Our survey crews map farms and quarries on foot, often far from any strip or road. We need a hand-launched fixed-wing mapping drone that one person can carry, rig and fly.

1. Volume: 120 aircraft a year.
2. Payload: 0.27 kg, which is our 20 MP compact camera with its mounting, looking straight down. The camera weighs 240 g. Its body is 102 × 58 × 27 mm, its lens stands out 23 mm, and it has a 1/4-20 tripod socket in the middle of one long side. It needs 5 V at 1 A.
3. Endurance: 59 minutes on one charge. Packs must suit our 14.8 V lithium chargers.
4. Take-off mass: 1,360 g with camera and battery.
5. Speed: survey lines at 15 m/s or slower, and 20 m/s in hand for coming home against the wind.
6. Data: every picture tied to a satellite position good to centimetres after correction. Telemetry to 5 km in line of sight, and a separate manual control link.
7. Strength: turns and gusts to 3 g.
8. Landing: on wet grass or stubble, with no prepared strip. It must survive being stopped from 10 m/s within half a metre. Whatever surface wears must be replaceable.
9. Transport: it packs into our existing cases, 890 × 450 × 450 mm inside.
10. Field work: rigging, battery change and packing without tools, with the camera left in place.
11. Safety: the propeller must stay dead until the operator releases it.
12. Climate: outdoors, −10 to 38 °C, in strong sun.
13. Maker: a small drone workshop that builds each aircraft singly at one bench. Injection tools are out of the question at this volume.

## Design

**No tail, and a propeller that has to survive the ground**

I start with the landing, because it decides the layout. The aircraft comes down on its belly in stubble, so anything that hangs low or trails behind gets hit. A conventional tail on a 0.6 m arm would need about 0.06 m² of extra surface, and a boom that catches the ground and must come off for the case. A swept flying wing has neither. It pays with a reflexed section, less maximum lift and a narrow range for the balance point. I accept that.

A propeller in the nose would meet the stubble first, so it goes at the back. Even there a 254 mm propeller on an axis 44 mm above the ground reaches 127 − 44 = 83 mm below the skid. Legs long enough to clear that would snag. I use folding blades instead. They swing aft to 90°, where two tongues of the hub cap stop them, and spin throws them open again. The controller can reverse for a steep approach, but the motor must stop before touchdown.

The wing has about 0.29 m² with the pod. At 15.3 N weight and 15 m/s the lift coefficient is 15.3 / (138 × 0.29) = 0.38, which suits a reflexed section. With a maximum of 0.9 it stalls near 10 m/s, which a thrower can reach. The leading edge is swept 27° and the trailing edge 15°. Winglets curve up on a 50 mm radius to 68° and do the fin's work.

**Weight in the wing**

The foam that this shop moulds weighs 150 g/L. One wing encloses about 1.8 L, so solid it would weigh 270 g. I therefore mould each wing with 16 bays between foam ribs, under a 3.2 mm upper skin. A 1.5 mm foam sheet and a 0.05 mm polyester film close it below. Everything but the seat for the incidence pin's boss opens downward with draft.

At 3 g each wing carries about 42% of 46 N, or 19 N, centred 243 mm outboard of the root: 4.7 N·m. A 10 × 8 mm carbon tube runs through the pod from wing to wing, so the two moments cancel in it. Its section modulus is 58 mm³, which gives 81 MPa. Further out, two 3 × 2 mm carbon tubes lie one over the other. Where the joiner ends they are about 15 mm apart and carry 2.6 N·m / 15 mm = 173 N each, or 44 MPa.

Sweep puts the lift about 70 mm behind the joiner. A 4 mm pin, 78 mm behind the same tube, takes about 17 N and sets the incidence. A knurled screw under each root slides into a slotted lug, and its collar locks in a recess. The wings thus come off by hand with the hatches shut.

**Elevons**

Each elevon is 478 mm along its hinge and 48 mm deep, sawn from foam profile and stiffened by a 5 × 4 mm carbon tube. Polyester tape above and below makes the hinge. If the full dynamic pressure at 20 m/s, 245 Pa, stood on the whole elevon, the moment would be 245 × 0.0231 × 0.024 = 0.14 N·m. The horn's lever is shortest at full down, about 13.5 mm, so the rod carries 10 N. On the 12 mm servo arm that is 0.12 N·m, against 0.2 N·m rated and 0.5 N·m stalled.

The rod is 1.2 mm stainless wire. Pinned over 100 mm it buckles at about 19 N. That covers the air load, but a jammed elevon would bow the rod before the servo stalls. Before release it must therefore become 1.6 mm thick, with a swivel and a hole in the arm to suit. It then buckles at about 60 N, against the stalled servo's 48 N at most. Software alone limits the travel to ±22°.

**Drive**

A 35 mm outrunner turns the propeller directly, at 750 rpm/V on four cells. Standing on a full pack I expect 15 N for 0.26 N·m and 21 A. The motor is rated at 0.2 N·m and peaks at 0.3, so full throttle is for launch and climb only. The controller is good for 40 A behind a 30 A fuse. The supply for servos and autopilot branches off ahead of that fuse, so a blown fuse leaves a controllable glider.

The yoke is milled from 6061-T6, since each 4.5 g blade pulls about 320 N at 11,000 rpm. The tips clear the elevons by 19 mm. The motor stands on an open printed mount, so air reaches it.

**A pod in four sections**

The pod is printed in ASA, which stands sunlight, with 1.2 mm walls. Tail cap, camera bay and radome section are cemented. The nose sits on a lap and is held by the front screws of tray and skid. With it off, the wing joiner drawn, the leads and hoses parted and the tray's two rear screws out, the avionics slide out on their plywood tray.

The camera lies across the bay just behind the joiner, in a cradle 102.6 × 58.6 mm inside, held by a thumb screw in its tripod socket. The lens looks through a 46 mm glass pane, set about 3 mm above the running face. Below lies a 3 mm HDPE skid, routed from sheet and held by four screws.

The satellite antenna needs clear sky, so it sits on an aluminium ground plane under a plain plastic deck. The camera's shutter signal time-stamps each picture. The 1 W telemetry antenna stands only 37 mm from the satellite antenna's centre in plan, for want of deck, so the two must be tested together.

The 290 g battery fills the nose to balance the motor. Where the balance point falls has yet to be worked out, with the new wings and pack too. A landing that stops 10 m/s in 0.5 m gives 100 m/s², so the pack pushes forward with 29 N. A printed stop with two buttresses takes it. A plywood bulkhead holds the pack in the throw.

The supply leads to the controller run down the right side, antenna leads on the left. A lit button under the nose lid opens the gate for motor and servo pulses; in flight it is ignored.

**Building and servicing it**

Inserts and pane go into the camera bay first, then tail cap, speed controller and radome section. The loaded tray slides in from the front, and nose and skid follow. Then come motor, cradle, camera and wings. Each servo is tipped into its pocket rod first and can be changed through a taped cover. The propeller goes on last. In the field, magnets hold both hatches and a strap holds the battery.

**Against the brief**

The model doesn't yet have the changes that I call for: above all, it still has the ribbed wings in heavy foam and the 290 g battery.

- Payload: met. The camera fits with its mounting, which weighs about 18 g of the 30 g left for it. Its 1 A comes from a 5 A regulator.
- Mass: missed. I estimate 1,555 g before wire and glue, because of the heavy wing foam. Before the design is released, the wings must change to bead foam of about 35 g/L, in which even a solid one weighs 1.8 × 35 = 63 g. Whether that saves enough, still carries 3 g and can be shaped at this bench has to be worked out and tested.
- Endurance: missed. The pack holds 3.3 × 14.8 = 49 Wh, and 48 W would give 61 minutes at the target mass. At 1,555 g the draw rises by about 22%, which leaves about 50 minutes with nothing in reserve. At the target mass 59 minutes take 47 Wh, so before the design is released the pack must change to four 21700 lithium-ion power cells: 4.2 Ah × 14.4 V = 60 Wh, at about the same weight and the same charging voltage. Two over two they stand about 43 mm high and 75 mm long, where the present pack has 33 and 96, so the stop, the bulkhead, the leads and the way in under the deck have to be worked out.
- Chargers: met. The 21700 pack also has four cells in series and charges to 4 × 4.2 = 16.8 V, like a 14.8 V one.
- Speed: 15 m/s holds on paper. For 20 m/s the propeller's pitch speed is 28 m/s at 11,000 rpm, but a low pack turns it slower, so thrust and drag must be worked out for that. Both to be tested.
- Position and links: to be tested. At full throttle the motor's supply leads may shift the compass by about 5 µT, a tenth of the earth's field, so they must be twisted together.
- 3 g: joiner and spars have ample margin, at 81 and 44 MPa against 500 or more along the fibres. Foam and glue joints are to be tested.
- Landing: to be tested. The skid is replaceable, but its screw heads lie almost flush and will scrape as it wears. It must become thicker, with the heads sunk deeper.
- Case: met. A wing packs in about 770 × 255 × 135 mm, with its thumb screw; two stacked with the pod and its antenna on top stand about 390 mm high, of the case's 450.
- No tools in the field: met. Thumb screws, magnets, strap and plugs work by hand, and the camera stays in.
- Propeller held dead: met by the gated pulses, with the battery plug as final isolator. But in the throw the propeller follows the hand and could cut it, so the autopilot must also keep the motor still until 0.3 s after a push of more than 20 m/s² has ended, and then start it only at 8 m/s of airspeed or more. The model lacks this yet. A throw to 10 m/s over 1.5 m pushes with 33 m/s². After 0.3 s the aircraft is 3 m from the hand and has sunk less than 0.5 m, even without lift. A throw held back in a wind of 8 m/s could still start the motor. A braking of more than 10 m/s² within the 0.3 s must therefore lock it until the button has closed the gate and opened it again. To stop the aircraft by hand from 5 m/s within 0.5 m takes 25 m/s², while drag slows it in free flight by only about 1 m/s². A short jolt or a gently held throw in such a wind could still start the motor, so the belly also needs a grip switch that keeps it dead while a hand holds the aircraft, and all this has to be tested.
- Climate: ASA suits the sun. How the bare wing foam ages in it, and battery capacity at −10 °C, are to be tested.
- Volume and maker: nothing we make needs an injection tool, but this bench has yet to show that it can shape a wing in bead foam. For 120 a year it must finish one aircraft, with two wings, about every two working days; the hours for that aren't worked out yet.

design.py (build123d, millimetres) builds the pieces and their assembly, and ends with product, the parts list, where each made piece names the folder of its shop programs. Its other words: bodies: what moves as one, the first standing still; joins: how the copies of a body hold; joints: a tree, each at 0 in the pose drawn; holds_by: the pair that keeps a setting, or hand, or load; stops: copies that meet at the end of a range; loops: pins that close a linkage; cables: drawn only; order: each copy with the way it comes from, and how far; show: about six seconds of the product at work; slings: cloth or cord fast to two bodies; yearly: how many are made in a year; spec: the ratings, loads, sizes and flows of such a product; drives: what moves each axis; tools: tool points with their payload; balances: it walks, flies, swims or balances. Part 1 of 3:

FILE: design.py
"""Hand-launched flying-wing survey drone. +x toward the nose, +y along the left wing, x = 0 at the firewall, z = 0 under the skid."""
from bisect import bisect
from functools import cache
from math import acos, atan, atan2, copysign, cos, degrees, hypot, pi, radians, sin, tan

from build123d import *


YEARLY = 120
SIDES = LEFT, RIGHT = 1, -1
UP, DOWN = (Align.CENTER, Align.CENTER, Align.MIN), (Align.CENTER, Align.CENTER, Align.MAX)
M2_CLEAR, M3_CLEAR, M3_INSERT, M4_CLEAR, M4_INSERT, BOSS_D, LEAD_IN, PLUG_GRIP = 2.2, 3.4, 4, 4.5, 5, 8, 0.3, 0.04
MAGNET_D, MAGNET_H, MAGNET_BOSS, INSERT_L, INSERT_DEEP, BOSS_WALL, BOSS_RUN = 6, 3, 9, 4, 5.5, 2, 18

# ---------------------------------------------------------------- pod
WALL, PLAY, BURIED = 1.2, 0.2, 0.6
ROOT_Y, TAIL_HALF, FACET_X, FIREWALL, TAIL_CORNER, TAIL_EDGE = 77, 39, 34, 3, 6, 2.5
BELLY_Z = 3  # flat land for the skid
ACROSS = (0, 0.3, 0.55, 0.75, 0.9)  # where the heights of a row stand, as parts of its half width
WIDE = ROOT_Y / ACROSS[-1]  # sections run on past the wing roots, and are cut off there
POD_ROWS = [  # x, half width, height of the widest line, five heights of the deck, five of the belly
    (-5, WIDE, 39, 62.5, 61, 55.5, 49, 44.5, 27, 27, 28.5, 32, 34.5),
    (17, WIDE, 40, 66.5, 65, 60, 52, 45.5, 17, 18, 23, 30, 34.5),
    (35, WIDE, 41, 69.5, 68, 62.5, 54, 47.5, 9, 10.5, 17, 27, 33.5),
    (60, WIDE, 42, 72.5, 71, 66, 58.5, 52, 0, 2, 10, 22, 32.5),
    (100, WIDE, 44, 76, 74.5, 70, 63.5, 57, -4, -2, 7, 19, 31),
    (136, WIDE, 44, 78, 77, 73, 66, 59.5, -4, -2, 7, 19, 30),
    (150, WIDE, 44, 83, 80.5, 74.5, 66.5, 60, -4, -2, 7, 19, 30),
    (175, WIDE, 44, 85.5, 82.5, 75, 66.5, 60, -4, -2, 7, 19, 30),
    (205, WIDE, 42, 84.5, 81, 71.5, 63, 56.5, -4, -2, 7, 19, 30.5),
    (230, WIDE, 39, 82.5, 79, 69, 57, 49, -4, -2, 7.5, 20, 31.5),
    (243, 77, 38, 81.5, 78.5, 70.5, 58.5, 48, -4, -2, 6, 17, 28),
    (258, 60, 39, 79.5, 77.5, 72.5, 64, 54, -3.5, -1.5, 4, 12, 23),
    (280, 47.5, 40, 75.5, 74, 70, 64, 55.5, 0, 1.5, 6, 13, 23),
    (305, 37.5, 40, 68, 66.5, 63.5, 59, 52.5, 9, 10.5, 14, 19, 27),
    (324, 26, 41, 59, 58, 56, 53.5, 49, 21, 22, 24.5, 28, 33),
    (334, 14, 42, 51, 50.5, 49.5, 48, 46, 32, 32.5, 34, 35.5, 38),
    (337, 4, 42, 44.5, 44.4, 44.1, 43.6, 43.1, 39.5, 39.6, 39.9, 40.4, 40.9)]
BAY_SEAM, NOSE_SEAM, LAP, LAP_HALF = 136, 228, 6, 62
TAIL_SEAM = [(19, 42), (1, 60)]  # square across the deck, then square to each facet
REAR_STATIONS = tuple(range(-4, BAY_SEAM + 1, 14))
RADOME_STATIONS = (BAY_SEAM, 141, 147, 154, 163, 175, 188, 201, 214, NOSE_SEAM)
NOSE_STATIONS = (NOSE_SEAM, 235, 242, 250, 258, 268, 280, 292, 304, 315, 323, 330, 334.5, 337)
TAIL_SPIGOT, TAIL_SPIGOT_Z, TAIL_SPIGOT_L = (64, 34, 8), 43, 3.6  # wide, high, corner
HATCH_OUTLINE = [(24, 16, 4), (35, 27, 6), (35, 51, 8), (53, 51, 14), (75, 70, 5)]  # x, y, corner radius
HATCH_GAP, LEDGE, NAIL_SLOT, NAIL_HOOK = 0.4, 3.5, (2, 28), 2.5
HATCH_MAGNET, HATCH_MAGNET_Z = (44, 42), 59.5
HATCH_INLETS = [(126, 99, s * 44, 11) for s in SIDES]  # x of the point, x of the mouth, y, width of the mouth
LID_INLETS = [(265, 241, 0, 12), *[(279, 256, s * 27, 7) for s in SIDES]]
INLET_DEPTH, INLET_POINT = 4, 2.4
TAB_X, TAB_D, TAB_L, TAB_Z, TAB_H = 135.5, 15, 8, 78.3, 3.8
LID_SEAM = [(220, 56, 63, 50), (238, 57, 61, 48), (250, 55.5, 57.5, 42), (264, 52, 52, 30), (282, 46, 44, 10), (305, 37, 37, 0), (322, 26, 33, 0), (345, 20, 22, 0)]  # x, y, z, lean of the cut
LID_LIP, LID_LIP_X = 3, (238, 284)
LID_MAGNET, LID_MAGNET_Z, LID_BRACKET, LID_NOTCH_X = (266, 38), 47.5, 60, 329  # the magnets' brackets stand square to the wall
LID_COLLAR, COLLAR_BORE = 2, MAGNET_BOSS + 3 * PLAY  # room for two prints to differ over the 76 mm between the collars
MAST_X, MAST_Y, MAST_CHORD, MAST_THICK, MAST_TOP = 216, -50.5, 23, 8, 89.5
PITOT_D, PITOT_BORE, PITOT_L, PITOT_Z, PITOT_OUT, NIPPLE_Z = 3, 2, 14, 85, 5, 56
STATIC_AT, STATIC_DUCT, STATIC_BOSS = (289.5, -31, 23), 4.4, 8  # a duct joins two flush static ports, one on each side of the nose
ANTENNA_AT, ANTENNA_Z, ANTENNA_H, SMA_HOLE, SMA_SEAT, SMA_PAD = (189, 23.5), 82.5, 39, 6.5, 3, 12  # SMA bulkhead jack, 1/4-36
SMA_D, SMA_COLLAR, SMA_NUT, SMA_GRIP = 6.35, (10, 4.5), 1.6, 5
SMA_TOP = SMA_COLLAR[1] + SMA_NUT + SMA_GRIP
ANTENNA_DOUBLER, MAST_DOUBLER = 28, (27, 28)  # the wall is twice as thick round the antenna and behind the mast
SKID_X, SKID_HALF, SKID_EDGE, SKID_SINK, SKID_BOSS = (55, 276), 33, 1.5, 6.8, 6
SKID_SCREWS = [(x, s * 18) for x in (64, 256) for s in SIDES]
ROOT_WINDOW = (176, 45, 62, 16)  # x, z, long, high: behind each wing root, a way to the autopilot's side plugs
SKID_WINDOW = (124, 244, 44, 12)  # from, to, wide, corner
DRAIN_D, DRAINS = 2.5, (127.5, 180)

# ---------------------------------------------------------------- what the pod hides
CAMERA_X, CAMERA_Z, CAMERA, LENS_WINDOW, TRIPOD_Z = 91, 31, (58, 102, 27), 40, 45
PANE_D, PANE_T, PANE_ROOM = 46, 1.1, 1  # the pane lies in a rebate over the skid, which overlaps its rim
CRADLE_FLOOR, CRADLE_WALL_H, CRADLE_WELL, PAD = 1.5, 9, 54, (52, 20, 2)
CRADLE_Z = CAMERA_Z - PAD[2] - CRADLE_FLOOR
CRADLE_EAR, CRADLE_CORNER, CHEEK = 2.4, 4, (34, 12, 7, 2.5)  # cheek: foot, top, height over the screw, thickness
TRIPOD_D, TRIPOD_CLEAR = 6.35, 6.8  # 1/4-20 tripod socket
CRADLE_SCREWS = [(x, s * 58) for x in (80, 110) for s in SIDES]
CAMERA_PORT = (95, 45)
PANEL_AT, PANEL = (252.5, 60), (34, 50, 2.4)  # a shelf under the nose lid, for the safety button and the USB socket
SWITCH_AT, SWITCH, BUTTON = (254, 42), (8, 10), (6, 2)
USB_AT, USB, USB_C, FLANGE = (241.5, 44), (6, 12, 11), (2.6, 8.4, 6.2), (1, 1.2)  # USB type C; flange: stands out, thick
TIE_W, TIE_T, TIE_SLOT, TIE_HEAD = 2.5, 1, (3.2, 1.6), (4.6, 4.6, 3.6)
ESC_AT, ESC, ESC_RIB_Y, ESC_STOP, ESC_TIES = (42, 0, 22), (30, 40, 9), 13, (1.6, 3), (31, 53)
BULLET, BULLET_SLEEVE, BULLET_PITCH = (3.5, 7), (4.6, 12), 5.5  # 3.5 mm bullet plugs
BULLETS = [(ESC_AT[0] + k * BULLET_PITCH, ESC[1] / 2, ESC_AT[2] + 4) for k in (-1, 0, 1)]
TRAY_Z, TRAY_T, RAIL_Y = 14, 1.5, 37
TRAY_TOP = TRAY_Z + TRAY_T
TRAY_OUTLINE = [(121, 43), (135, 50), (232, 50), (256, 42), (276, 32), (284, 25)]
TRAY_SCREWS = [(x, s * y) for x, y in ((126, 37), (268, 29)) for s in SIDES]
TRAY_WINDOWS = [(155, 0, 54, 50), (204, 0, 20, 38), (269, 0, 20, 36)]  # x, y, long, wide
BATTERY_X, BATTERY, STRAP_X, STRAP_W, STRAP_T, BATTERY_STOP = 237, (96, 47, 33), 246, 16, 1.2, (2, 36, 9)
BATTERY_PAD, BUTTRESS, BATTERY_ROOM = (40, 38, 2), (27, 12, 1.8), 1.5  # buttress: long at z = 0, y, thick
BULKHEAD_X, BULKHEAD, BULKHEAD_TABS = 187, (40, 43), (12, 10)  # behind the battery; tabs: y, wide
BATTERY_Z = TRAY_TOP + BATTERY_PAD[2]
BATTERY_TOP = BATTERY_Z + BATTERY[2]
STACK_X, BOARD, BOARD_T, BOARD_CORNER, BOARD_HOLES, DAMPER_H = 161, (48, 70), 1.6, 3, (40, 62), 8
DAMPER_D, DAMPER_WAIST, DAMPER_STUD, DAMPER_THREAD = 7, 4, 6, 4
BOARD_Z = TRAY_TOP + DAMPER_H
PILLARS, PILLAR_H, GROUND_PLANE = (40, 87), 35, (2 * (BULKHEAD_X - STACK_X), 96, 0.8)
PLANE_Z = TRAY_TOP + PILLAR_H
PATCH_D, PATCH_H, PATCH_SCREWS, PATCH_THREAD = 48, 12, 30, 5
RECEIVER, RECEIVER_HOLES, SPACER_H = (40, 56, 1.6), (32, 48), 10
RADIO_AT, RADIO = (210, 38), (36, 21, 9)
MANUAL_AT, MANUAL = (243, 35), (22, 14, 6)
SENSOR_AT, SENSOR = (202, -37), (20, 18, 8)
POWER_AT, POWER, POWER_TIES = (234, -36), (36, 16, 9), (223, 233)
XT60, XT60_PITCH, XT60_PAD = (16, 15.5, 8), 7.2, (32, 18, 2)  # the pair lies on a foam pad on the battery, its socket under the strap
XT60_Z = BATTERY_TOP + XT60_PAD[2]
FUSE_AT, FUSE, FUSE_BLADE, FUSE_PITCH = (242, -38), (11, 4, 9), (2.8, 0.8, 7), 8.1  # mini blade fuse
SOCKETS = {  # on the autopilot: the edge that each faces, and its place along that edge
    "left servo": ("rear", 21), "panel": ("rear", 10.4), "camera": ("rear", -0.4), "speed controller": ("rear", -10), "right servo": ("rear", -21),
    "GNSS": ("left", -9.7), "data radio": ("left", 1.8), "manual receiver": ("left", 11.2), "airspeed": ("right", -11.3), "power": ("right", 4.6)}

# ---------------------------------------------------------------- wings
TIP_Y, ROOT_LE, LE_SWEEP, HINGE_SWEEP, DIHEDRAL, TIP_THICKNESS = 612.5, 242, 27, 15, 1.6, 0.56
ELEVON_Y, HINGE_X, HINGE_Z, SLIT_Y, SLIT = 146, -28, 44.5, 611.5, 3.5
ELEVON_CHORD, REFLEX, HINGE_THICK, EDGE_THICK, LAND = 50, 2, 7.5, 2, 10
UPPER = [(0.82, 5), (0.68, 11), (0.56, 14.5), (0.42, 17), (0.3, 17.5), (0.2, 16), (0.12, 13), (0.06, 8), (0.02, 2)]  # part of the way to the hinge, height over it at the root
NOSE_HEIGHT = -5.5
LOWER, UNDER_SLOPE = [(0.02, 0.68), (0.045, 0.93), (0.07, 1)], 1  # part of the way to the hinge, part of the drop from the nose to the flat underside
BEND_R, CANT, WINGLET_RUN, WINGLET_SECTIONS = 50, 68, 130, 11
WINGLET_ROWS = [(40, -47, -213, 0.54, 5), (62, -63, -222, 0.5, 5), (95, -99, -235, 0.35, 3), (WINGLET_RUN, -140, -248, 0.18, 1)]  # run, leading edge, trailing edge, thickness, toe
NOTCH_X, RIB_T = 35, 1.5
RIB_WINDOWS = [(154, 45.5, 28, 14), (204, 44, 32, 15)]  # x, z, long, high
JOINER_AT, JOINER_D, JOINER_BORE, JOINER_SEAT, SOCKET_D, SOCKET_END = (128, 46), 10, 8, 11, 12, 210
PIN_AT, PIN_D, PIN_L, PIN_OUT = (50, 41.5), 4, 20, 8
LOCK_X, LOCK_Y, LOCK_Z, LOCK_BOSS = 76, 85, 33, (10, 13, 9)  # a thumb screw under each wing root
LUG, LUG_FAIRING, LOCK_COLLAR, LOCK_SINK = (13, 14.5, 3.4), 9, (8, 3), 1  # the pod's lug that it clamps
PLUG_AT, PLUG, PLUG_SEAT = (103, 44), (11, 8, 5), (14, 8, 6)
# The spar is two tubes in one deep slot, with foam webs between them. They bear on the joiner's socket from above and below, potted in epoxy, and end in a fork of the root rib
SPAR_AT, SPAR_D, SPAR_BORE, SPAR_L, SPAR_TIP_DEPTH, SPAR_DRAFT, SPAR_FORK = 0.25, 3, 2, 500, 11, 0.6, (11, 5, 20)  # part of the way to the hinge
COVER_T, LEAD_CHANNEL, FOAM_DRAFT, GLUE = 0.5, 4.5, 4, 0.1
# Bead foam weighs 35 g/L and this foam 150, so each wing has bays between ribs, closed below by a foam sheet under a polyester film
SKIN, SHEET_T, FILM_T, SHEET_CHORD, SHEET_END, SHEET_LEDGE, BAY_CORNER = 3.2, 1.5, 0.05, (0.075, 0.94), 608, 3.5, 2
SPAR_BED, SOCKET_BED, SERVO_BED, FOAM_RIB = 10.5, 19.5, (55, 115), 3
FRONT_RIBS, REAR_RIBS = (213.5, 328, 436, 544), (98.5, 156, 213.5, 274, 328, 382, 436, 490, 547, 606)  # their y

# ---------------------------------------------------------------- elevon linkage: u ahead of the hinge, v outward along it, w above the elevon's top
HINGE_GAP, HINGE_BEVEL, TAPE_W, TAPE_T, TAPE_V = 0.8, 30, 25, 0.1, (4, 474)  # half of the tape's thickness is film, half adhesive
TAPE_AHEAD, TAPE_WRAP = 9.5, (5.3, -8.3)  # u where the upper strip begins, and where the lower one begins and ends
ELEVON_TRAVEL, ELEVON_POSE = 22, {LEFT: 5, RIGHT: 0}
STIFFENER_U, STIFFENER_D, STIFFENER_BORE, STIFFENER_V = -7.6, 5, 4, (15, 435)  # a torque tube
HORN_V, HORN_U, HORN_BASE, HORN_T, HORN_PIN, HORN_SCREWS = 101.5, -12.5, (11, 12, 1.5), 2, (-3.5, 16), 7.5
HORN_PLATE_T, HORN_THREAD = 1.6, 4.4
SWIVEL_D, SWIVEL_L, SWIVEL_HOLE = 5, 6.5, 2.4
SERVO_AT, SERVO, SERVO_SHAFT_IN, ARM_R, ARM_T = (97, 89, 2.2), (30, 30, 10), 8, 12, 1.8
SERVO_POCKET_U, SERVO_SWING, SERVO_PLUG_AT, SERVO_PLUG = (60, 105.6), (66, 14, 35), (66, 70), (8, 20, 2.6)  # swing: u, w and angle by which it tips out
ARM_V = SERVO_AT[1] + 3
ROD_D, ROD_BEND, ROD_TAIL, ROD_END, ROD_KINK = 1.2, 1.2, 3, 13, 10
ROD_LENGTH = hypot(SERVO_AT[0] - HORN_PIN[0], SERVO_AT[2] + ARM_R - HORN_PIN[1])
ROD_V, SWIVEL_V = ARM_V + ARM_T + ROD_BEND, HORN_V + HORN_T / 2 + 0.2
SLOT = [(66, 96.6), (108, 92), 6.5]  # its two centres, and its width
SERVO_COVER_AT, SERVO_WINDOW, SERVO_COVER = (86, 79), (54, 44), (62, 52)

# ---------------------------------------------------------------- propeller drive
THRUST_Z, PROP_POSE, BLADE_POSE, BLADE_FOLD = 44, -4, 10, 90
MOUNT_T, MOUNT_H, MOUNT_EARS, MOUNT_POSTS, EAR_D, POST_D = 3, 7, (22, 57), 25, 9, 10
MOUNT_FOOT, GUSSET, HEAD_SEAT = (31, 41), (16, 24, 2.4), (7.4, 2.4)  # gusset: from, to, thickness
WASHER = (7, 3.2, 0.5)
AIR_HOLE, LEAD_DROP, LEAD_SLOT, PHASE_D = 15, 11.5, (5, 11), 2.8
PLATE_T, PLATE_HUB, PLATE_BORE, MOTOR_CROSS = 3, 27, 7, (16, 19)  # 16 x 19 mm M3 motor cross
MOTOR_D, MOTOR_L, MOTOR_BASE, MOTOR_CAN, SHAFT_D, HUB_SCREWS = 35, 21, 3.5, (4, 15.5), 4, 12
YOKE, PIVOT_R, PIVOT_D, PIVOT_L, PIVOT_PRESS, FORK_FLOOR, FORK_CORNER = (12.5, 8), 19, 3, 12, 0.02, 13.8, 1.6  # ISO 2338 pins, pressed into both cheeks
BLADE_ROOT, BLADE_NECK = 6, (12, 3.8, 0.6, -1.6)  # 6 mm blade roots; the neck's length, its half height at the pivot, and its back and face at the end
FORK = BLADE_ROOT + PLAY
FOLD_STOP = PIVOT_R - BLADE_NECK[1] + (BLADE_NECK[1] - BLADE_NECK[2]) * YOKE[1] / 2 / BLADE_NECK[0]  # where a folded blade's neck passes the cap
CAP_D, CAP_T, PROP_PITCH = 19, 2, 152  # 10 x 6 inch blades: standing, on a full pack, 10,200 rpm, 0.26 N m, 21 A, 345 W and 15 N
BLADE_ROWS = [(7, 14, 4.4, 1.5), (12, 18, 3.6, 2.5), (19, 20, 2.9, 3), (30, 19.5, 2.4, 3), (47, 17.5, 1.9, 2), (68, 15, 1.5, 0.5), (88, 11.5, 1.2, -1), (101, 8, 1, -2.5), (108, 3, 0.8, -4)]  # from the pivot, chord, thickness, lead


# ================================================================ shapes that several pieces share
def through(rows, x):
    """The row at x, on curves that pass through the given rows and never overshoot them."""
    k = min(max(bisect([r[0] for r in rows], x) - 1, 0), len(rows) - 2)
    h = rows[k + 1][0] - rows[k][0]
    t = (x - rows[k][0]) / h

    def slope(i, j):
        p, q = ((rows[n + 1][j] - rows[n][j]) / (rows[n + 1][0] - rows[n][0]) for n in (max(i - 1, 0), min(i, len(rows) - 2)))
        return 2 * p * q / (p + q) if p * q > 0 else 0

    return [(1 + 2 * t) * (1 - t) ** 2 * rows[k][j] + t * (1 - t) ** 2 * h * slope(k, j) + t * t * (3 - 2 * t) * rows[k + 1][j] + t * t * (t - 1) * h * slope(k + 1, j)
            for j in range(1, len(rows[0]))]


def grid(x, y, centre=0):
    return [(centre + a * x / 2, b * y / 2) for a in (-1, 1) for b in SIDES]


def both(x, y):
    return [(x, s * y) for s in SIDES]


def outline(half):
    """A flat face, from the corners (x, y) or (x, y, radius) of its left half."""
    corners = [*half, *((p[0], -p[1], *p[2:]) for p in half[::-1])]
    face = Face(Wire.make_polygon([p[:2] for p in corners[::-1]]))
    for x, y, radius in (p for p in corners if len(p) > 2):
        face = face.fillet_2d(radius, [min(face.vertices(), key=lambda v: hypot(v.X - x, v.Y - y))])
    return face


def prism(face, z0=-10, z1=120):
    return Solid.extrude(face.moved(Pos(0, 0, z0)), (0, 0, z1 - z0))


def slab(x0=-300, x1=400, y0=-100, y1=100, z0=-10, z1=120):
    return Solid.make_box(x1 - x0, y1 - y0, z1 - z0, Plane((x0, y0, z0)))


def across(x):
    """A sketch plane across the pod, its sketch's x along the left wing and its y up."""
    return Plane.YZ.offset(x)


def at_root(side, x, z, y=ROOT_Y):
    """A plane on a wing root, its z pointing outboard."""
    return Plane((x, side * y, z), x_dir=(1, 0, 0), z_dir=(0, side, 0))


def seat(d, deep):
    """A bore that runs down from z = 0, with a lead-in at its mouth."""
    r = d / 2
    section = Wire.make_polygon([(0, 0, 0), (r + LEAD_IN, 0, 0), (r, 0, -LEAD_IN), (r, 0, -deep), (0, 0, -deep)])
    return Solid.revolve(Face(section), 360, Axis.Z)


def from_below(x, y, z):
    return Plane((x, y, z), z_dir=(0, 0, -1))


def pod_points(x):
    w, mid, *z = through(POD_ROWS, x)
    half = [*zip((f * w for f in ACROSS), z), (w, mid), *zip((f * w for f in ACROSS[::-1]), z[::-1])]
    return [Vector(0, y, h) for y, h in half[::-1] + [(-y, h) for y, h in half[1:-1]]]


def pod_section(x, wall):
    """The pod's outline at x, set in by a wall that is measured square to the skin."""
    steps = (3, 2.6, 2.2, 1.9, 1.7)
    knots = [sum(((steps + steps[::-1]) * 2)[:k]) for k in range(21)]
    skin = Edge.make_spline(pod_points(x), periodic=True, parameters=knots)
    points = []
    for p, before, after in zip(pod_points(x), pod_points(x - 1), pod_points(x + 1)):
        inward = Vector(1, 0, 0).cross(skin.tangent_at(p))
        points.append(p + inward * (wall * hypot(1, (after - before).dot(inward) / 2)) + Vector(x, 0, 0))
    return Wire([Edge.make_spline(points, periodic=True, parameters=knots)])


def deck(x, y):
    """Height of the pod's top."""
    w, _, *z = through(POD_ROWS, x)
    return through([(-ACROSS[1] * w, z[1]), *zip((f * w for f in ACROSS), z)], abs(y))[0]


@cache
def pod(stations, wall=0):
    """The pod through these stations, or the room that a wall leaves in it: flat at the wing roots, the belly and the tail's facets."""
    facet = lambda y: 2 * wall + (y - TAIL_HALF) * FACET_X / (ROOT_Y - TAIL_HALF)
    back, side = wall * FIREWALL / WALL, ROOT_Y - wall
    plan = outline([(back, TAIL_HALF + (back - 2 * wall) * (ROOT_Y - TAIL_HALF) / FACET_X, TAIL_CORNER - wall), (facet(side), side), (400, side)])
    body = Solid.make_loft([pod_section(x, wall) for x in stations if not wall or x < NOSE_STATIONS[-2]])
    return (body & prism(plan, BELLY_Z + wall)).solid()


def tail_edges(part):
    """Where deck and belly meet the firewall and the facets."""
    rim = [e for e in pod(REAR_STATIONS).edges() if e.geom_type != GeomType.LINE and e.bounding_box().max.X < FACET_X + 0.1 and (e @ 0 - e @ 1).normalized().X < 0.9]
    return [e for e in part.edges() if e.geom_type != GeomType.LINE and (e @ 0.5).X < FACET_X and any(r.distance_to(e @ 0.3) + r.distance_to(e @ 0.7) < 0.01 for r in rim)]


def behind_tail_seam(shift=0, glue=0):
    (x0, y0), (x1, y1) = TAIL_SEAM
    return prism(outline([(-30, 100), (x1 - 20 + shift, y1 + 20 + 0.4 * shift - glue), (x0 + shift, y0 + 0.4 * shift - glue)]))


def hatch_plan(grow):
    """The camera hatch seen from above, grown all round; it runs on under the radome."""
    face = outline([*HATCH_OUTLINE, (BAY_SEAM + 20, HATCH_OUTLINE[-1][1])])
    return prism(Face(face.outer_wire().offset_2d(grow)) if grow else face, 48)


def under_lid_seam(shift=0):
    """All that lies below the lid's seam, which cuts the wall nearly square; the shift runs up along the skin."""
    sections = []
    for x, y, z, lean in LID_SEAM:
        c, s = cos(radians(lean)), sin(radians(lean))
        inner, outer = ((y - shift * s + reach * c, z + shift * c + reach * s) for reach in (-9, 9))
        half = [inner, outer, (100, outer[1] + 1), (100, -10)]
        sections.append(Wire.make_polygon([(x, *p) for p in half] + [(x, -u, v) for u, v in half[::-1]]))
    return Solid.make_loft(sections)


def inlet(point, mouth, y, width, wall=0):
    """A flush air inlet: the room over its ramp, or with a wall the trough that closes it below."""
    a, b = Vector(point, y, deck(point, y) + 0.3), Vector(mouth, y, deck(mouth, y) - INLET_DEPTH)
    sideways = Vector(0, 4, deck(mouth, y + 2) - deck(mouth, y - 2))
    ramp = Plane(a, x_dir=b - a, z_dir=sideways.cross(b - a)).offset(-wall)
    length = (b - a).length - 0.1 * wall
    flanks = [Edge.make_spline([(0, s * (INLET_POINT / 2 + wall)), (0.5 * length, s * (0.3 * width + wall)), (length, s * (width / 2 + wall))], [(1, 0), (1, 0)]) for s in SIDES]
    face = Face(Wire([*flanks, *(Edge.make_line(flanks[0] @ t, flanks[1] @ t) for t in (0, 1))]))
    return Solid.extrude(ramp * face, ramp.z_dir * 10)


def lap(seam, way):
    """The lip that carries the radome section on under its neighbour, and the band that roots it in the wall."""
    root = tuple(sorted((seam - way * LAP, seam - way * 0.2)))
    lip = tuple(sorted((seam - way * 1.5, seam + way * LAP)))
    ring = pod(root, BURIED).fuse(pod(lip, WALL + PLAY))
    bore = tuple(sorted((seam - way * (LAP + 1), seam, seam + way * (LAP + 1))))
    return (ring - pod(bore, 2 * WALL + PLAY)) & slab(y0=-LAP_HALF, y1=LAP_HALF)


# ================================================================ pod
def make_tail_cap():
    ears = [(y, THRUST_Z + z) for z, y in grid(*MOUNT_EARS)]
    with BuildPart() as cap:
        add(pod(REAR_STATIONS) & behind_tail_seam(glue=LEAD_IN))
        add(pod(REAR_STATIONS, WALL) & behind_tail_seam(-WALL, LEAD_IN), mode=Mode.SUBTRACT)
        with BuildSketch(across(TAIL_SEAM[0][0])), Locations((0, TAIL_SPIGOT_Z)):
            RectangleRounded(*TAIL_SPIGOT)
        extrude(amount=TAIL_SPIGOT_L)
        with BuildSketch(across(TAIL_SEAM[0][0] - 2 * WALL)), Locations((0, TAIL_SPIGOT_Z)):
            RectangleRounded(TAIL_SPIGOT[0] - 2 * WALL, TAIL_SPIGOT[1] - 2 * WALL, TAIL_SPIGOT[2] - WALL)
        extrude(amount=10, mode=Mode.SUBTRACT)
        with BuildSketch(across(FIREWALL - 0.5)), Locations(*ears):
            Circle(BOSS_D / 2)
        extrude(amount=INSERT_DEEP - 0.5)
        with Locations(*[Plane((0, y, z), z_dir=(-1, 0, 0)) for y, z in ears]):
            add(seat(M3_INSERT, FIREWALL + INSERT_DEEP), mode=Mode.SUBTRACT)
        with BuildSketch(across(0)):
            with Locations((0, THRUST_Z)):
                Circle(AIR_HOLE / 2)
            with Locations((0, THRUST_Z - LEAD_DROP + 1.5)):  # the motor's three plugs pass side by side
                RectangleRounded(AIR_HOLE, LEAD_SLOT[0] + 4, 2.5)
        extrude(amount=8, mode=Mode.SUBTRACT)
        fillet(tail_edges(cap.part), TAIL_EDGE)
    return cap.part


def make_camera_bay():
    with BuildPart() as fittings:
        with BuildSketch(Plane.XY.offset(CRADLE_Z)), Locations(*[(x, y + copysign(BOSS_RUN / 2, y)) for x, y in CRADLE_SCREWS]):
            SlotCenterToCenter(BOSS_RUN, BOSS_D, rotation=90)
        extrude(amount=-CRADLE_Z)
        with Locations(*[(x, y, BELLY_Z) for x, y in TRAY_SCREWS[:2]]):
            Cylinder(BOSS_D / 2 - 0.3, TRAY_Z - BELLY_Z, align=UP)
        with Locations(*[(x, y, BELLY_Z) for x, y in SKID_SCREWS[:2]]):
            Cylinder(BOSS_D / 2, SKID_BOSS, align=UP)
        with Locations(*both(ESC_AT[0], ESC_RIB_Y)):  # ribs for the speed controller, with a stop at each end and eyes for its ties
            Box(ESC[0] + 2 * (PLAY + ESC_STOP[0]), BOSS_WALL, ESC_AT[2] + ESC_STOP[1], align=UP)
        with Locations(ESC_AT):
            Box(ESC[0] + 2 * PLAY, *ESC[1:], align=UP, mode=Mode.SUBTRACT)
        with Locations(*[(x, 0, ESC_AT[2] - BOSS_WALL) for x in ESC_TIES]):
            Box(TIE_SLOT[0], ESC[1], TIE_SLOT[1], align=DOWN, mode=Mode.SUBTRACT)
        with Locations((CAMERA_X, 0, BELLY_Z)):
            Cylinder(PANE_D / 2 + PANE_ROOM + WALL, PANE_T + PLAY + WALL, align=UP)
        for s in SIDES:
            with Locations(at_root(s, *JOINER_AT)):
                Cylinder(JOINER_D / 2 + BOSS_WALL, JOINER_SEAT, align=DOWN)
            with Locations(at_root(s, *PIN_AT)):
                Cylinder(PIN_D / 2 + BOSS_WALL, PIN_OUT, align=DOWN)
            with Locations(at_root(s, *PLUG_AT)):
                Box(*PLUG_SEAT, align=DOWN)
            with Locations((HATCH_MAGNET[0] - 3, s * (HATCH_MAGNET[1] + 3), HATCH_MAGNET_Z - MAGNET_H - WALL)):
                Box(MAGNET_BOSS + 6, MAGNET_BOSS + 6, 20, align=UP)
        add(hatch_plan(-LEDGE) & slab(z0=HATCH_MAGNET_Z), mode=Mode.SUBTRACT)
        ledge = hatch_plan(LEDGE - 0.5).fuse(  # it runs back to the bulkhead, and out to the wing roots
            slab(TAIL_SEAM[0][0] + BURIED, HATCH_OUTLINE[1][0], -HATCH_OUTLINE[1][1], HATCH_OUTLINE[1][1], 48), slab(HATCH_OUTLINE[-1][0] - LEDGE, BAY_SEAM, z0=48))
        add(ledge - hatch_plan(-LEDGE) - pod(REAR_STATIONS, 2 * WALL + PLAY) - slab(x0=BAY_SEAM - 0.5))
        add(pod(REAR_STATIONS, BURIED), mode=Mode.INTERSECT)
    with BuildPart() as lug:  # the wing's thumb screw slides into its slot, and the screw's collar locks in its seat
        with BuildSketch(Plane.XY.offset(LOCK_Z)) as plan:
            half = [(LUG[0] / 2 + LUG_FAIRING, ROOT_Y - 5), (LUG[0] / 2, ROOT_Y + LUG[1])]
            Polygon(*((LOCK_X + x, y) for x, y in half), *((LOCK_X - x, y) for x, y in half[::-1]), align=None)
            fillet(plan.vertices(), 2)
            with Locations((LOCK_X, LOCK_Y + LUG[1] / 2)):
                SlotCenterToCenter(LUG[1], M4_CLEAR, rotation=90, mode=Mode.SUBTRACT)
        extrude(amount=-LUG[2])
        chamfer(lug.edges().group_by(Axis.Z)[-1], 2 * LEAD_IN)
        with Locations(from_below(LOCK_X, LOCK_Y, LOCK_Z - LUG[2])):
            Hole(LOCK_COLLAR[0] / 2 + PLAY, LOCK_SINK)
    with BuildPart() as bay:
        add(pod(REAR_STATIONS) - behind_tail_seam())
        add(pod(REAR_STATIONS, WALL) - behind_tail_seam(WALL), mode=Mode.SUBTRACT)
        add([fittings.part, lug.part, mirror(lug.part, Plane.XZ, mode=Mode.PRIVATE)])
        add(hatch_plan(0) - pod(REAR_STATIONS, WALL + PLAY), mode=Mode.SUBTRACT)
        add(slab(HATCH_OUTLINE[0][0] + PLAY, HATCH_OUTLINE[0][0] + NAIL_SLOT[0] + NAIL_HOOK, -NAIL_SLOT[1] / 2, NAIL_SLOT[1] / 2, HATCH_MAGNET_Z), mode=Mode.SUBTRACT)  # a nail hooks under the hatch
        with BuildSketch(across(TAIL_SEAM[0][0] - 1)), Locations((0, TAIL_SPIGOT_Z)):
            RectangleRounded(TAIL_SPIGOT[0] + 2 * PLAY, TAIL_SPIGOT[1] + 2 * PLAY, TAIL_SPIGOT[2] + PLAY)
        extrude(amount=TAIL_SPIGOT_L + 1.5, mode=Mode.SUBTRACT)
        with Locations(from_below(CAMERA_X, 0, BELLY_Z)):
            CounterBoreHole(LENS_WINDOW / 2, PANE_D / 2 + PANE_ROOM, PANE_T + PLAY, SKID_BOSS)
        with Locations(from_below(DRAINS[0], 0, BELLY_Z)):
            Hole(DRAIN_D / 2, 2 * WALL)
        with Locations(*[(x, y, CRADLE_Z) for x, y in CRADLE_SCREWS], *[(x, y, TRAY_Z) for x, y in TRAY_SCREWS[:2]]):
            add(seat(M3_INSERT, INSERT_DEEP), mode=Mode.SUBTRACT)
        with Locations(*[from_below(x, y, BELLY_Z) for x, y in SKID_SCREWS[:2]]):
            add(seat(M3_INSERT, SKID_BOSS + 1), mode=Mode.SUBTRACT)
        with Locations(*[(x, y, HATCH_MAGNET_Z) for x, y in both(*HATCH_MAGNET)]):
            add(seat(MAGNET_D + PLAY, MAGNET_H), mode=Mode.SUBTRACT)
        for s in SIDES:
            for place, d in ((JOINER_AT, JOINER_D + 2 * PLAY), (PIN_AT, PIN_D + 2 * PLAY)):  # sliding fits as printed
                with Locations(at_root(s, *place)):
                    add(seat(d, JOINER_SEAT + 1), mode=Mode.SUBTRACT)
            with Locations(at_root(s, *PLUG_AT)):
                Box(PLUG[0] + PLAY, PLUG[2] + PLAY, 2 * PLUG[1], mode=Mode.SUBTRACT)
        fillet(tail_edges(bay.part), TAIL_EDGE)
    return bay.part


def make_camera_hatch():
    with BuildPart() as fittings:
        with Locations(*[(x, y, HATCH_MAGNET_Z) for x, y in both(*HATCH_MAGNET)]):
            Cylinder(MAGNET_BOSS / 2, 10, align=UP)
        add([inlet(*i, WALL) for i in HATCH_INLETS])
        add(pod(REAR_STATIONS, BURIED), mode=Mode.INTERSECT)
    with BuildPart() as hatch:
        add(pod(REAR_STATIONS) & (hatch_plan(-HATCH_GAP) - slab(x0=BAY_SEAM - HATCH_GAP)))
        add(pod(REAR_STATIONS, WALL), mode=Mode.SUBTRACT)
        add(fittings.part)
        add([inlet(*i) for i in HATCH_INLETS], mode=Mode.SUBTRACT)
        with Locations((HATCH_OUTLINE[0][0], 0, 60)):
            Box(2 * NAIL_SLOT[0], NAIL_SLOT[1], 20, align=UP, mode=Mode.SUBTRACT)
        with Locations(*[from_below(x, y, HATCH_MAGNET_Z) for x, y in both(*HATCH_MAGNET)]):
            add(seat(MAGNET_D + PLAY, MAGNET_H), mode=Mode.SUBTRACT)
    return hatch.part


def make_radome_section():
    with BuildPart() as fittings:  # rails for the tray, and doublers
        with BuildSketch(Plane.XY.offset(NIPPLE_Z - 6)):
            with Locations(ANTENNA_AT):
                Circle(ANTENNA_DOUBLER / 2)
            with Locations((NOSE_SEAM - LAP + 1 - MAST_DOUBLER[0] / 2, MAST_Y)):
                RectangleRounded(*MAST_DOUBLER, 5)
        extrude(amount=MAST_TOP - NIPPLE_Z + 6)
        add(pod(RADOME_STATIONS, 2 * WALL), mode=Mode.SUBTRACT)
        with Locations(*[((BAY_SEAM + NOSE_SEAM) / 2, s * RAIL_Y, TRAY_Z) for s in SIDES]):
            Box(NOSE_SEAM - BAY_SEAM - 2 * LAP - 2, WALL, TRAY_Z, align=DOWN)
        add(pod(RADOME_STATIONS, BURIED), mode=Mode.INTERSECT)
    with BuildPart() as mast:
        with BuildSketch(Plane.XY.offset(MAST_TOP)), Locations((MAST_X, MAST_Y)):
            SlotOverall(MAST_CHORD, MAST_THICK)
        extrude(amount=-(MAST_TOP - NIPPLE_Z))
        fillet(mast.edges().group_by(Axis.Z)[-1], MAST_THICK / 2 - 1)
        add(pod(RADOME_STATIONS, BURIED), mode=Mode.SUBTRACT)
    with BuildPart() as tab:  # holds the hatch's front edge down
        with BuildSketch(Plane.XY.offset(TAB_Z)), Locations((TAB_X, 0)):
            SlotCenterToCenter(TAB_L, TAB_D)
        extrude(amount=TAB_H)
        fillet(tab.edges().group_by(Axis.Z)[-1], 1.2)
        with Locations((BAY_SEAM + 2.3, 0, TAB_Z + 0.5)):
            Box(4, TAB_D - 1, 1.3, align=DOWN)
    with BuildPart() as section:
        add(pod(RADOME_STATIONS))
        add(pod(RADOME_STATIONS, WALL), mode=Mode.SUBTRACT)
        for feature in (lap(BAY_SEAM, -1), lap(NOSE_SEAM, 1), fittings.part, mast.part, tab.part):
            add(feature)
        with Locations((*ANTENNA_AT, ANTENNA_Z)):
            Cylinder(SMA_PAD / 2, SMA_SEAT, align=DOWN)
            Cylinder(SMA_PAD / 2 + PLAY, 5, align=UP, mode=Mode.SUBTRACT)
            Cylinder(SMA_HOLE / 2, 10, mode=Mode.SUBTRACT)
            with Locations((0, 0, -SMA_SEAT)):
                Cylinder(SMA_PAD / 2 - 1, 5, align=DOWN, mode=Mode.SUBTRACT)
        with Locations((MAST_X, MAST_Y, PITOT_Z + PITOT_D / 2 + 0.3)):  # air passage from the probe to its nipple
            Cylinder(PITOT_D / 2 + 0.2, PITOT_Z - NIPPLE_Z, align=DOWN, mode=Mode.SUBTRACT)
        with BuildSketch(across(MAST_X)), Locations((MAST_Y, PITOT_Z)):
            Circle(PITOT_D / 2 + 0.1)
        extrude(amount=MAST_CHORD, mode=Mode.SUBTRACT)
        with BuildSketch(*(at_root(s, *ROOT_WINDOW[:2]) for s in SIDES)):
            SlotOverall(*ROOT_WINDOW[2:])
        extrude(amount=-2 * WALL, mode=Mode.SUBTRACT)
        with Locations(from_below(DRAINS[1], 0, BELLY_Z)):
            Hole(DRAIN_D / 2, 2 * WALL)
    return section.part


@cache
def nose_shell():
    return pod(NOSE_STATIONS) - pod(NOSE_STATIONS, WALL)


def make_nose():
    with BuildPart() as fittings:
        with BuildSketch(Plane.XY.offset(TRAY_Z)), Locations(*[(x, y + copysign(BOSS_RUN / 2, y)) for x, y in TRAY_SCREWS[2:]]):
            SlotCenterToCenter(BOSS_RUN, BOSS_D - PLAY, rotation=90)
        extrude(amount=-TRAY_Z)
        with Locations(*[(x, y, BELLY_Z) for x, y in SKID_SCREWS[2:]]):
            Cylinder(BOSS_D / 2, SKID_BOSS, align=UP)
        stop_x, stop_top = BATTERY_X + (BATTERY[0] + BATTERY_STOP[0]) / 2 + BATTERY_ROOM, BATTERY_Z + BATTERY_STOP[2]
        with Locations((stop_x, 0, 0)):
            Box(*BATTERY_STOP[:2], stop_top, align=UP)
        with BuildSketch(*(Plane.XZ.offset(s * BUTTRESS[1]) for s in SIDES)):  # buttresses take the battery's weight in a landing
            Polygon((stop_x, 0), (stop_x + BUTTRESS[0], 0), (stop_x, stop_top - 0.5), align=None)
        extrude(amount=BUTTRESS[2] / 2, both=True)
        with BuildSketch(Plane.XY.offset(LID_MAGNET_Z)), Locations(*[Pos(x, y) * Rot(0, 0, copysign(LID_BRACKET, y)) * Pos(BOSS_RUN / 2, 0) for x, y in both(*LID_MAGNET)]):
            SlotCenterToCenter(BOSS_RUN, MAGNET_BOSS)
        extrude(amount=-MAGNET_H - WALL)
        with Locations(*[(x, y, LID_MAGNET_Z + LID_COLLAR) for x, y in both(*LID_MAGNET)]):  # collars round the lid's bosses keep it from sliding
            Cylinder(COLLAR_BORE / 2 + WALL, LID_COLLAR + MAGNET_H + WALL, align=DOWN)
        with BuildSketch(Plane.XY.offset(LID_MAGNET_Z)):
            with Locations(PANEL_AT):
                RectangleRounded(*PANEL[:2], 2)
            with Locations(SWITCH_AT):
                Circle(SWITCH[0] / 2 + PLAY, mode=Mode.SUBTRACT)
            with Locations(USB_AT):
                Rectangle(USB[0] + 2 * PLAY, USB[1] + 2 * PLAY, mode=Mode.SUBTRACT)
        extrude(amount=-PANEL[2])
        with Locations(STATIC_AT):
            Cylinder(PITOT_D / 2 + PLAY + WALL, STATIC_BOSS, rotation=(0, 90, 0), align=DOWN)
        with Locations((STATIC_AT[0], 0, STATIC_AT[2])):
            Box(STATIC_DUCT, 2 * ROOT_Y, STATIC_DUCT)
        add(((under_lid_seam(LID_LIP) - under_lid_seam(-LID_LIP)) & slab(*LID_LIP_X)) - pod(NOSE_STATIONS, 2 * WALL + PLAY))  # lip that locates the lid
        add(pod(NOSE_STATIONS, BURIED), mode=Mode.INTERSECT)
    with BuildPart() as nose:
        add(nose_shell())
        add(fittings.part)
        add(slab(LID_SEAM[0][0] + 1, LID_SEAM[-1][0] - 1, -90, 90, 0) - under_lid_seam() - pod(NOSE_STATIONS, WALL + PLAY), mode=Mode.SUBTRACT)
        with Locations(*[(x, y, TRAY_Z) for x, y in TRAY_SCREWS[2:]]):
            add(seat(M3_INSERT, INSERT_DEEP), mode=Mode.SUBTRACT)
        with Locations(*[from_below(x, y, BELLY_Z) for x, y in SKID_SCREWS[2:]]):
            add(seat(M3_INSERT, SKID_BOSS + 1), mode=Mode.SUBTRACT)
        with Locations(*[(x, y, LID_MAGNET_Z) for x, y in both(*LID_MAGNET)]):
            add(seat(MAGNET_D + PLAY, MAGNET_H), mode=Mode.SUBTRACT)
            with Locations((0, 0, LID_COLLAR)):
                add(seat(COLLAR_BORE, LID_COLLAR), mode=Mode.SUBTRACT)
        add(slab(x0=LID_NOTCH_X), mode=Mode.SUBTRACT)  # room for a nail under the lid's tip
        with Locations((STATIC_AT[0], 0, STATIC_AT[2])):
            Cylinder(PITOT_BORE / 2, 2 * ROOT_Y, rotation=(90, 0, 0), mode=Mode.SUBTRACT)
        with Locations(Plane(Vector(STATIC_AT) - (STATIC_BOSS, 0, 0), z_dir=(-1, 0, 0))):
            CounterBoreHole(PITOT_BORE / 2 - 0.1, PITOT_D / 2 + PLAY, STATIC_BOSS - PITOT_BORE + PLAY, STATIC_BOSS)
    return nose.part


def make_nose_lid():
    with BuildPart() as fittings:
        with Locations(*[(x, y, LID_MAGNET_Z) for x, y in both(*LID_MAGNET)]):
            Cylinder(MAGNET_BOSS / 2, 30, align=UP)
        add([inlet(*i, WALL) for i in LID_INLETS])
        add(pod(NOSE_STATIONS, BURIED), mode=Mode.INTERSECT)
    with BuildPart() as lid:
        add(nose_shell() - under_lid_seam(HATCH_GAP) - slab(x1=NOSE_SEAM + HATCH_GAP))
        add(fittings.part)
        add([inlet(*i) for i in LID_INLETS], mode=Mode.SUBTRACT)
        with Locations(*[from_below(x, y, LID_MAGNET_Z) for x, y in both(*LID_MAGNET)]):
            add(seat(MAGNET_D + PLAY, MAGNET_H), mode=Mode.SUBTRACT)
    return lid.part


SKID_OUTLINE = [(SKID_X[0], 21, 6), (CAMERA_X - 12, SKID_HALF, 30), (SKID_X[1] - 34, SKID_HALF, 30), (SKID_X[1], 14, 10)]


def make_skid():
    x0, x1, wide, corner = SKID_WINDOW
    with BuildPart() as skid:
        extrude(outline(SKID_OUTLINE), BELLY_Z, dir=(0, 0, 1))
        with BuildSketch():
            with Locations((CAMERA_X, 0)):
                Circle(LENS_WINDOW / 2 + 1)
            with Locations(((x0 + x1) / 2, 0)):
                RectangleRounded(x1 - x0, wide, corner)
        extrude(amount=BELLY_Z, mode=Mode.SUBTRACT)
        chamfer(skid.edges().group_by(Axis.Z)[0], SKID_EDGE)
        with Locations(*[from_below(x, y, 0) for x, y in SKID_SCREWS]):
            CounterSinkHole(M3_CLEAR / 2, SKID_SINK / 2, counter_sink_angle=90)
    return skid.part


def make_pitot_tube():
    return tube(PITOT_D, PITOT_BORE, PITOT_L)


def make_camera_cradle():
    long, wide = CAMERA[0] + 3 * PLAY, CAMERA[1] + 3 * PLAY
    (foot, top, over, thick), screw_z = CHEEK, TRIPOD_Z - CRADLE_Z
    screws = [(x - CAMERA_X, y) for x, y in CRADLE_SCREWS]
    with BuildPart() as cradle:
        with BuildSketch():
            RectangleRounded(long + 2 * WALL, wide + 2 * WALL, CRADLE_CORNER + WALL)
        extrude(amount=CRADLE_WALL_H)
        with BuildSketch(), Locations(*[(x, 0) for x, _ in screws[::2]]):
            SlotCenterToCenter(2 * screws[0][1], BOSS_D, rotation=90)
        extrude(amount=CRADLE_EAR)
        with BuildSketch(Plane.XY.offset(CRADLE_FLOOR)):
            RectangleRounded(long, wide, CRADLE_CORNER)
        extrude(amount=CRADLE_WALL_H, mode=Mode.SUBTRACT)
        with BuildSketch(across(-CAMERA[0] / 2)):  # cheek that the camera is screwed to
            half = [(foot / 2, 0), (foot / 2, CRADLE_WALL_H), (top / 2, screw_z + over)]
            Polygon(*half, *((-y, z) for y, z in half[::-1]), align=None)
            with Locations((0, screw_z)):
                Circle(TRIPOD_CLEAR / 2, mode=Mode.SUBTRACT)
        extrude(amount=-thick)
        with BuildSketch():
            Circle(CRADLE_WELL / 2)
            with Locations(*screws):
                Circle(M3_CLEAR / 2)
        extrude(amount=CRADLE_EAR, mode=Mode.SUBTRACT)
    return cradle.part


def make_pad(size):
    with BuildPart() as pad:
        with BuildSketch():
            RectangleRounded(*size[:2], 3)
        extrude(amount=size[2])
    return pad.part

def make_equipment_tray():
    with BuildPart() as tray:
        with BuildSketch():
            add(outline([(x, y, 4) for x, y in TRAY_OUTLINE]))
            for x, y, long, wide in TRAY_WINDOWS:
                with Locations((x, y)):
                    RectangleRounded(long, wide, 5, mode=Mode.SUBTRACT)
            with Locations(*both(STRAP_X, BATTERY[1] / 2 + STRAP_T)):
                SlotOverall(STRAP_W + 3, 2 * STRAP_T, mode=Mode.SUBTRACT)
            with Locations(*[(x, POWER_AT[1] + s * (POWER[1] + TIE_SLOT[1]) / 2) for x in POWER_TIES for s in SIDES]):
                Rectangle(*TIE_SLOT, mode=Mode.SUBTRACT)
            with Locations(*both(BULKHEAD_X + TRAY_T / 2, BULKHEAD_TABS[0])):
                Rectangle(TRAY_T + PLAY, BULKHEAD_TABS[1] + PLAY, mode=Mode.SUBTRACT)
            with Locations(*TRAY_SCREWS, *grid(*BOARD_HOLES, STACK_X), *grid(*PILLARS, STACK_X)):
                Circle(M3_CLEAR / 2, mode=Mode.SUBTRACT)
        extrude(amount=TRAY_T, dir=(0, 0, 1))
    return tray.part


def make_battery_bulkhead():
    """The battery's rear stop. It stands in the tray, and leans on the ground plane, whose edge it covers."""
    with BuildPart() as bulkhead:
        with BuildSketch() as plan:
            Rectangle(*BULKHEAD, align=UP[1:])
            fillet(plan.vertices().group_by(Axis.Y)[-1], 8)
            with Locations((BULKHEAD_TABS[0], 0), (-BULKHEAD_TABS[0], 0)):
                Rectangle(BULKHEAD_TABS[1], TRAY_T, align=DOWN[1:])
        extrude(amount=TRAY_T)
    return bulkhead.part


def make_ground_plane():
    with BuildPart() as plane:
        with BuildSketch():
            RectangleRounded(*GROUND_PLANE[:2], 5)
            with Locations(*grid(*PILLARS), *grid(*RECEIVER_HOLES), *both(0, PATCH_SCREWS / 2)):
                Circle(M3_CLEAR / 2, mode=Mode.SUBTRACT)
        extrude(amount=GROUND_PLANE[2])
    return plane.part


def make_autopilot():
    with BuildPart() as board:
        with BuildSketch():
            RectangleRounded(*BOARD, BOARD_CORNER)
            with Locations(*grid(*BOARD_HOLES)):
                Circle(1.6, mode=Mode.SUBTRACT)
        extrude(amount=BOARD_T)
    return board.part


# ================================================================ wings
def hinge_at(y):
    run = y - ELEVON_Y
    return HINGE_X - run * tan(radians(HINGE_SWEEP)), HINGE_Z + run * tan(radians(DIHEDRAL)) / cos(radians(HINGE_SWEEP))


def hinge_plane(side):
    """On an elevon's top at the inner end of its hinge: x ahead, y along the hinge toward the left, z up."""
    inner, outer = (Vector(hinge_at(y)[0], side * y, hinge_at(y)[1]) for y in (ELEVON_Y, TIP_Y))
    along = (outer - inner).normalized() * side
    up = Vector(1, 0, -tan(radians(REFLEX))).cross(along).normalized()
    return Plane(inner, x_dir=along.cross(up), z_dir=up)


HINGE = {side: hinge_plane(side) for side in SIDES}


def panel_station(y):
    """y and z of the hinge, cant, x of leading edge, hinge and trailing edge, thickness as a part of the root's, thickness at the hinge, toe."""
    x, z = hinge_at(y)
    out = (y - ROOT_Y) / (TIP_Y - ROOT_Y)
    return y, z, 0, ROOT_LE - (y - ROOT_Y) * tan(radians(LE_SWEEP)), x, x - ELEVON_CHORD, 1 - (1 - TIP_THICKNESS) * out, HINGE_THICK, 0


def winglet_station(run):
    y, z, _, le, _, te, k, _, _ = panel_station(TIP_Y)
    le, te, k, toe = through([(0, le, te, k, 0), *WINGLET_ROWS], run)
    a = min(run / BEND_R, radians(CANT))
    straight, out = run - a * BEND_R, run / WINGLET_RUN
    return (y + BEND_R * sin(a) + straight * cos(a), z + BEND_R * (1 - cos(a)) + straight * sin(a), degrees(a),
            le, te + ELEVON_CHORD * (1 - 0.35 * out), te, k, HINGE_THICK - 4.3 * out, toe)


def aerofoil(y, z, cant, le, hinge, te, k, thick, toe):
    """The reflexed section: one curve over the top and round the nose, a flat underside, and a flat-sided tail from just ahead of the hinge."""
    def at(x, t):
        t += toe * (x - te) / (le - te)
        return Vector(x, y - t * sin(radians(cant)), z + t * cos(radians(cant)))

    rise, land, nose = tan(radians(REFLEX)), 0.96, NOSE_HEIGHT * k
    drop = thick + nose + (1 - LOWER[-1][0]) * (le - hinge) * tan(radians(UNDER_SLOPE))
    points = [at(hinge + LAND, -LAND * rise), *(at(le - u / land * (le - hinge - LAND), t * k) for u, t in UPPER), at(le, nose), *(at(le - u * (le - hinge), nose - f * drop) for u, f in LOWER)]
    knots = [-land ** 0.5, *(-u ** 0.5 for u, _ in UPPER), 0, *(u ** 0.5 for u, _ in LOWER)]
    tail = [points[-1], at(hinge, -thick), at(te, (hinge - te) * rise - EDGE_THICK), at(te, (hinge - te) * rise), points[0]]
    return Wire([Edge.make_spline(points, parameters=knots), *(Edge.make_line(a, b) for a, b in zip(tail, tail[1:]))])


def underside(x, y):
    """A point on the left wing's flat underside."""
    hinge, z = hinge_at(y)
    return Vector(x, y, z - HINGE_THICK - (x - hinge) * tan(radians(UNDER_SLOPE)))


UNDERSIDE = Plane(underside(0, ROOT_Y), x_dir=underside(1, 0) - underside(0, 0), z_dir=(underside(1, 0) - underside(0, 0)).cross(underside(0, 1) - underside(0, 0)))


def on_chord(part, y, ahead=0):
    """x and y at a part of the way from the leading edge to the hinge."""
    le, hinge = panel_station(y)[3:5]
    return le - part * (le - hinge) + ahead, y


def on_notch(y, ahead=0):
    return NOTCH_X - (y - ROOT_Y) * (NOTCH_X - HINGE_X) / (ELEVON_Y - ROOT_Y) + ahead, y


def notch():
    """What is cut from the trailing edge: room for the propeller and for the elevon. Its faces lean, for draft."""
    corners = [on_notch(ROOT_Y - 3), on_notch(ELEVON_Y), (hinge_at(SLIT_Y)[0], SLIT_Y), (-260, SLIT_Y), (-260, ROOT_Y - 3)]
    top, lean = HINGE[LEFT], tan(radians(FOAM_DRAFT / 2))
    points = [Vector(x, y, top.origin.Z - top.z_dir.dot(Vector(x, y, top.origin.Z) - top.origin) / top.z_dir.Z) for x, y in corners]
    up = Vector(-lean, -lean, 1) * 30
    return Solid.extrude(Face(Wire.make_polygon([p - up for p in points])), up * 2)


def panel(y0, y1):
    return Solid.make_loft([aerofoil(*panel_station(y)) for y in (y0, y1)], ruled=True)


@cache
def wing_skin():
    winglet = Solid.make_loft([aerofoil(*winglet_station(WINGLET_RUN * k / (WINGLET_SECTIONS - 1))) for k in range(WINGLET_SECTIONS)])
    return (panel(ROOT_Y + RIB_T, TIP_Y).fuse(winglet) - notch()).solid()


def spar_plane(upper):
    """At the inner end of one of the spar's tubes, z along it. The lower lies on the wing sheet, the upper on the joiner's socket."""
    over_socket = crossing(lambda y: on_chord(SPAR_AT, y), lambda y: (JOINER_AT[0], y))
    a, b = (underside(*on_chord(SPAR_AT, y)) + Vector(0, 0, SHEET_T + GLUE + SPAR_D / 2) for y in (over_socket, TIP_Y))
    if upper:
        a, b = Vector(a.X, a.Y, JOINER_AT[1] + (SOCKET_D + SPAR_D) / 2), b + Vector(0, 0, SPAR_TIP_DEPTH)
    return Plane(a + (b - a) * ((ROOT_Y + RIB_T + 0.8 - a.Y) / (b.Y - a.Y)), x_dir=(b - a).cross(Vector(0, 0, 1)), z_dir=b - a)


def spar_slot(start, end, draft=SPAR_DRAFT):
    top = spar_plane(True)
    return channel(top.origin + top.z_dir * start, top.origin + top.z_dir * end, SPAR_D + GLUE, draft=draft)


def spar_fork():
    """The middle of the root rib's fork for the spar, where it stands on the wing sheet."""
    x, y = on_chord(SPAR_AT, ROOT_Y + RIB_T + SPAR_FORK[1] / 2)
    return underside(x, y) + Vector(0, 0, SHEET_T + PLAY)


def channel(a, b, d, deep=24, draft=FOAM_DRAFT / 2):
    """A groove from a to b with a round roof, widening downward."""
    a, b = Vector(a), Vector(b)
    side, up = (b - a).cross(Vector(0, 0, 1)).normalized(), Vector(0, 0, 1)
    lean = radians(draft)
    p, q = (a + (side * (s * cos(lean)) + up * sin(lean)) * (d / 2) for s in SIDES)
    feet = [p + side * (deep * tan(lean)) - up * deep, q - side * (deep * tan(lean)) - up * deep]
    return Solid.extrude(Face(Wire([Edge.make_three_point_arc(q, a + up * (d / 2), p), *Wire.make_polygon([p, *feet, q], close=False).edges()])), b - a)


def recess(roof, long, wide, corner, deep):
    """A pocket that opens downward from the plane of its roof."""
    faces = []
    for drop in (0, deep):
        grow = drop * tan(radians(FOAM_DRAFT))
        face = Face.make_rect(long + 2 * grow, wide + 2 * grow)
        faces.append(roof.offset(-drop) * face.fillet_2d(corner + grow, face.vertices()).outer_wire())
    return Solid.make_loft(faces, ruled=True)


def crossing(a, b):
    """The y at which two straight lines in plan meet; each gives its point for a y."""
    near, far = (a(y)[0] - b(y)[0] for y in (ROOT_Y, TIP_Y))
    return ROOT_Y + (TIP_Y - ROOT_Y) * near / (near - far)


def sheet_outline(grow=0, root=ROOT_Y + RIB_T + PLAY):
    """The wing sheet's corners, in the plane of the underside."""
    front, back, cut = (lambda y: on_chord(SHEET_CHORD[0], y, grow)), (lambda y: on_chord(SHEET_CHORD[1], y, -grow)), (lambda y: on_notch(y, 7 - grow))
    corners = [cut(root), front(root), front(SHEET_END + grow), back(SHEET_END + grow), back(crossing(back, cut))]
    return [tuple(UNDERSIDE.to_local_coords(underside(*p)))[:2] for p in corners]


def bay(y0, y1, behind, ahead_of):
    """The corners of what lies between two ribs, behind some straight lines and ahead of others."""
    y0, y1 = y0 + FOAM_RIB / 2, y1 - FOAM_RIB / 2
    corners = [(-ROOT_LE, y0), (ROOT_LE, y0), (ROOT_LE, y1), (-ROOT_LE, y1)]
    for way, line in (*((-1, line) for line in behind), *((1, line) for line in ahead_of)):
        kept = []
        for p, q in zip(corners, corners[1:] + corners[:1]):
            a, b = (way * (x - line(y)[0]) for x, y in (p, q))
            if a >= 0:
                kept.append(p)
            if a * b < 0:
                kept.append(tuple(i + (j - i) * a / (a - b) for i, j in zip(p, q)))
        corners = kept
    return corners


def bay_outlines():
    """Each bay's corners in plan: ahead of the spar and behind it, clear of the joiner's socket and of the servo."""
    nose, tail = (lambda y: on_chord(SHEET_CHORD[0], y, -SHEET_LEDGE)), (lambda y: on_chord(SHEET_CHORD[1], y, SHEET_LEDGE))
    spar_front, spar_back = (lambda y, s=s: on_chord(SPAR_AT, y, s * SPAR_BED / 2) for s in SIDES)
    socket_front, socket_back = (lambda y, s=s: (JOINER_AT[0] + s * SOCKET_BED / 2, y) for s in SIDES)
    servo_back, servo_front = (lambda y, u=u: on_chord(1, y, u / cos(radians(HINGE_SWEEP))) for u in SERVO_BED)
    cut, root, fronts, rears = (lambda y: on_notch(y, 7 + 1.3 * SHEET_LEDGE)), ROOT_Y + RIB_T + FOAM_RIB / 2, (*FRONT_RIBS, REAR_RIBS[-1]), list(zip(REAR_RIBS, REAR_RIBS[1:]))
    return [
        bay(root + SPAR_FORK[1] + 1, fronts[0], [nose], [spar_front, socket_front]), *(bay(*ys, [nose], [spar_front]) for ys in zip(fronts, fronts[1:])),
        bay(root + SPAR_FORK[1] + 1, fronts[0], [spar_back], [socket_front]),
        *(bay(*ys, [socket_back, spar_back], [tail, cut]) for ys in rears[:2]),
        bay(*rears[2], [spar_back], [servo_front]), bay(*rears[2], [servo_back], [tail]),
        *(bay(*ys, [spar_back], [tail]) for ys in rears[3:])]


def wing_bays():
    with BuildPart() as bays:
        for corners in bay_outlines():
            with BuildSketch(Plane.XY.offset(min(underside(*p).Z for p in corners) - 1)) as plan:
                Polygon(*corners, align=None)
                fillet(plan.vertices(), BAY_CORNER)
            extrude(amount=34, dir=(0, 0, 1), taper=FOAM_DRAFT / 2)
        add(panel(ROOT_Y, TIP_Y).moved(Pos(0, 0, -SKIN)), mode=Mode.INTERSECT)
    return list(bays.solids())


def sheet_rebate():
    with BuildPart() as rebate:
        with BuildSketch(UNDERSIDE.offset(-1)):
            Polygon(*sheet_outline(0.5, ROOT_Y - 1), align=None)
        extrude(amount=SHEET_T + 1, taper=FOAM_DRAFT)
    return rebate.solid()
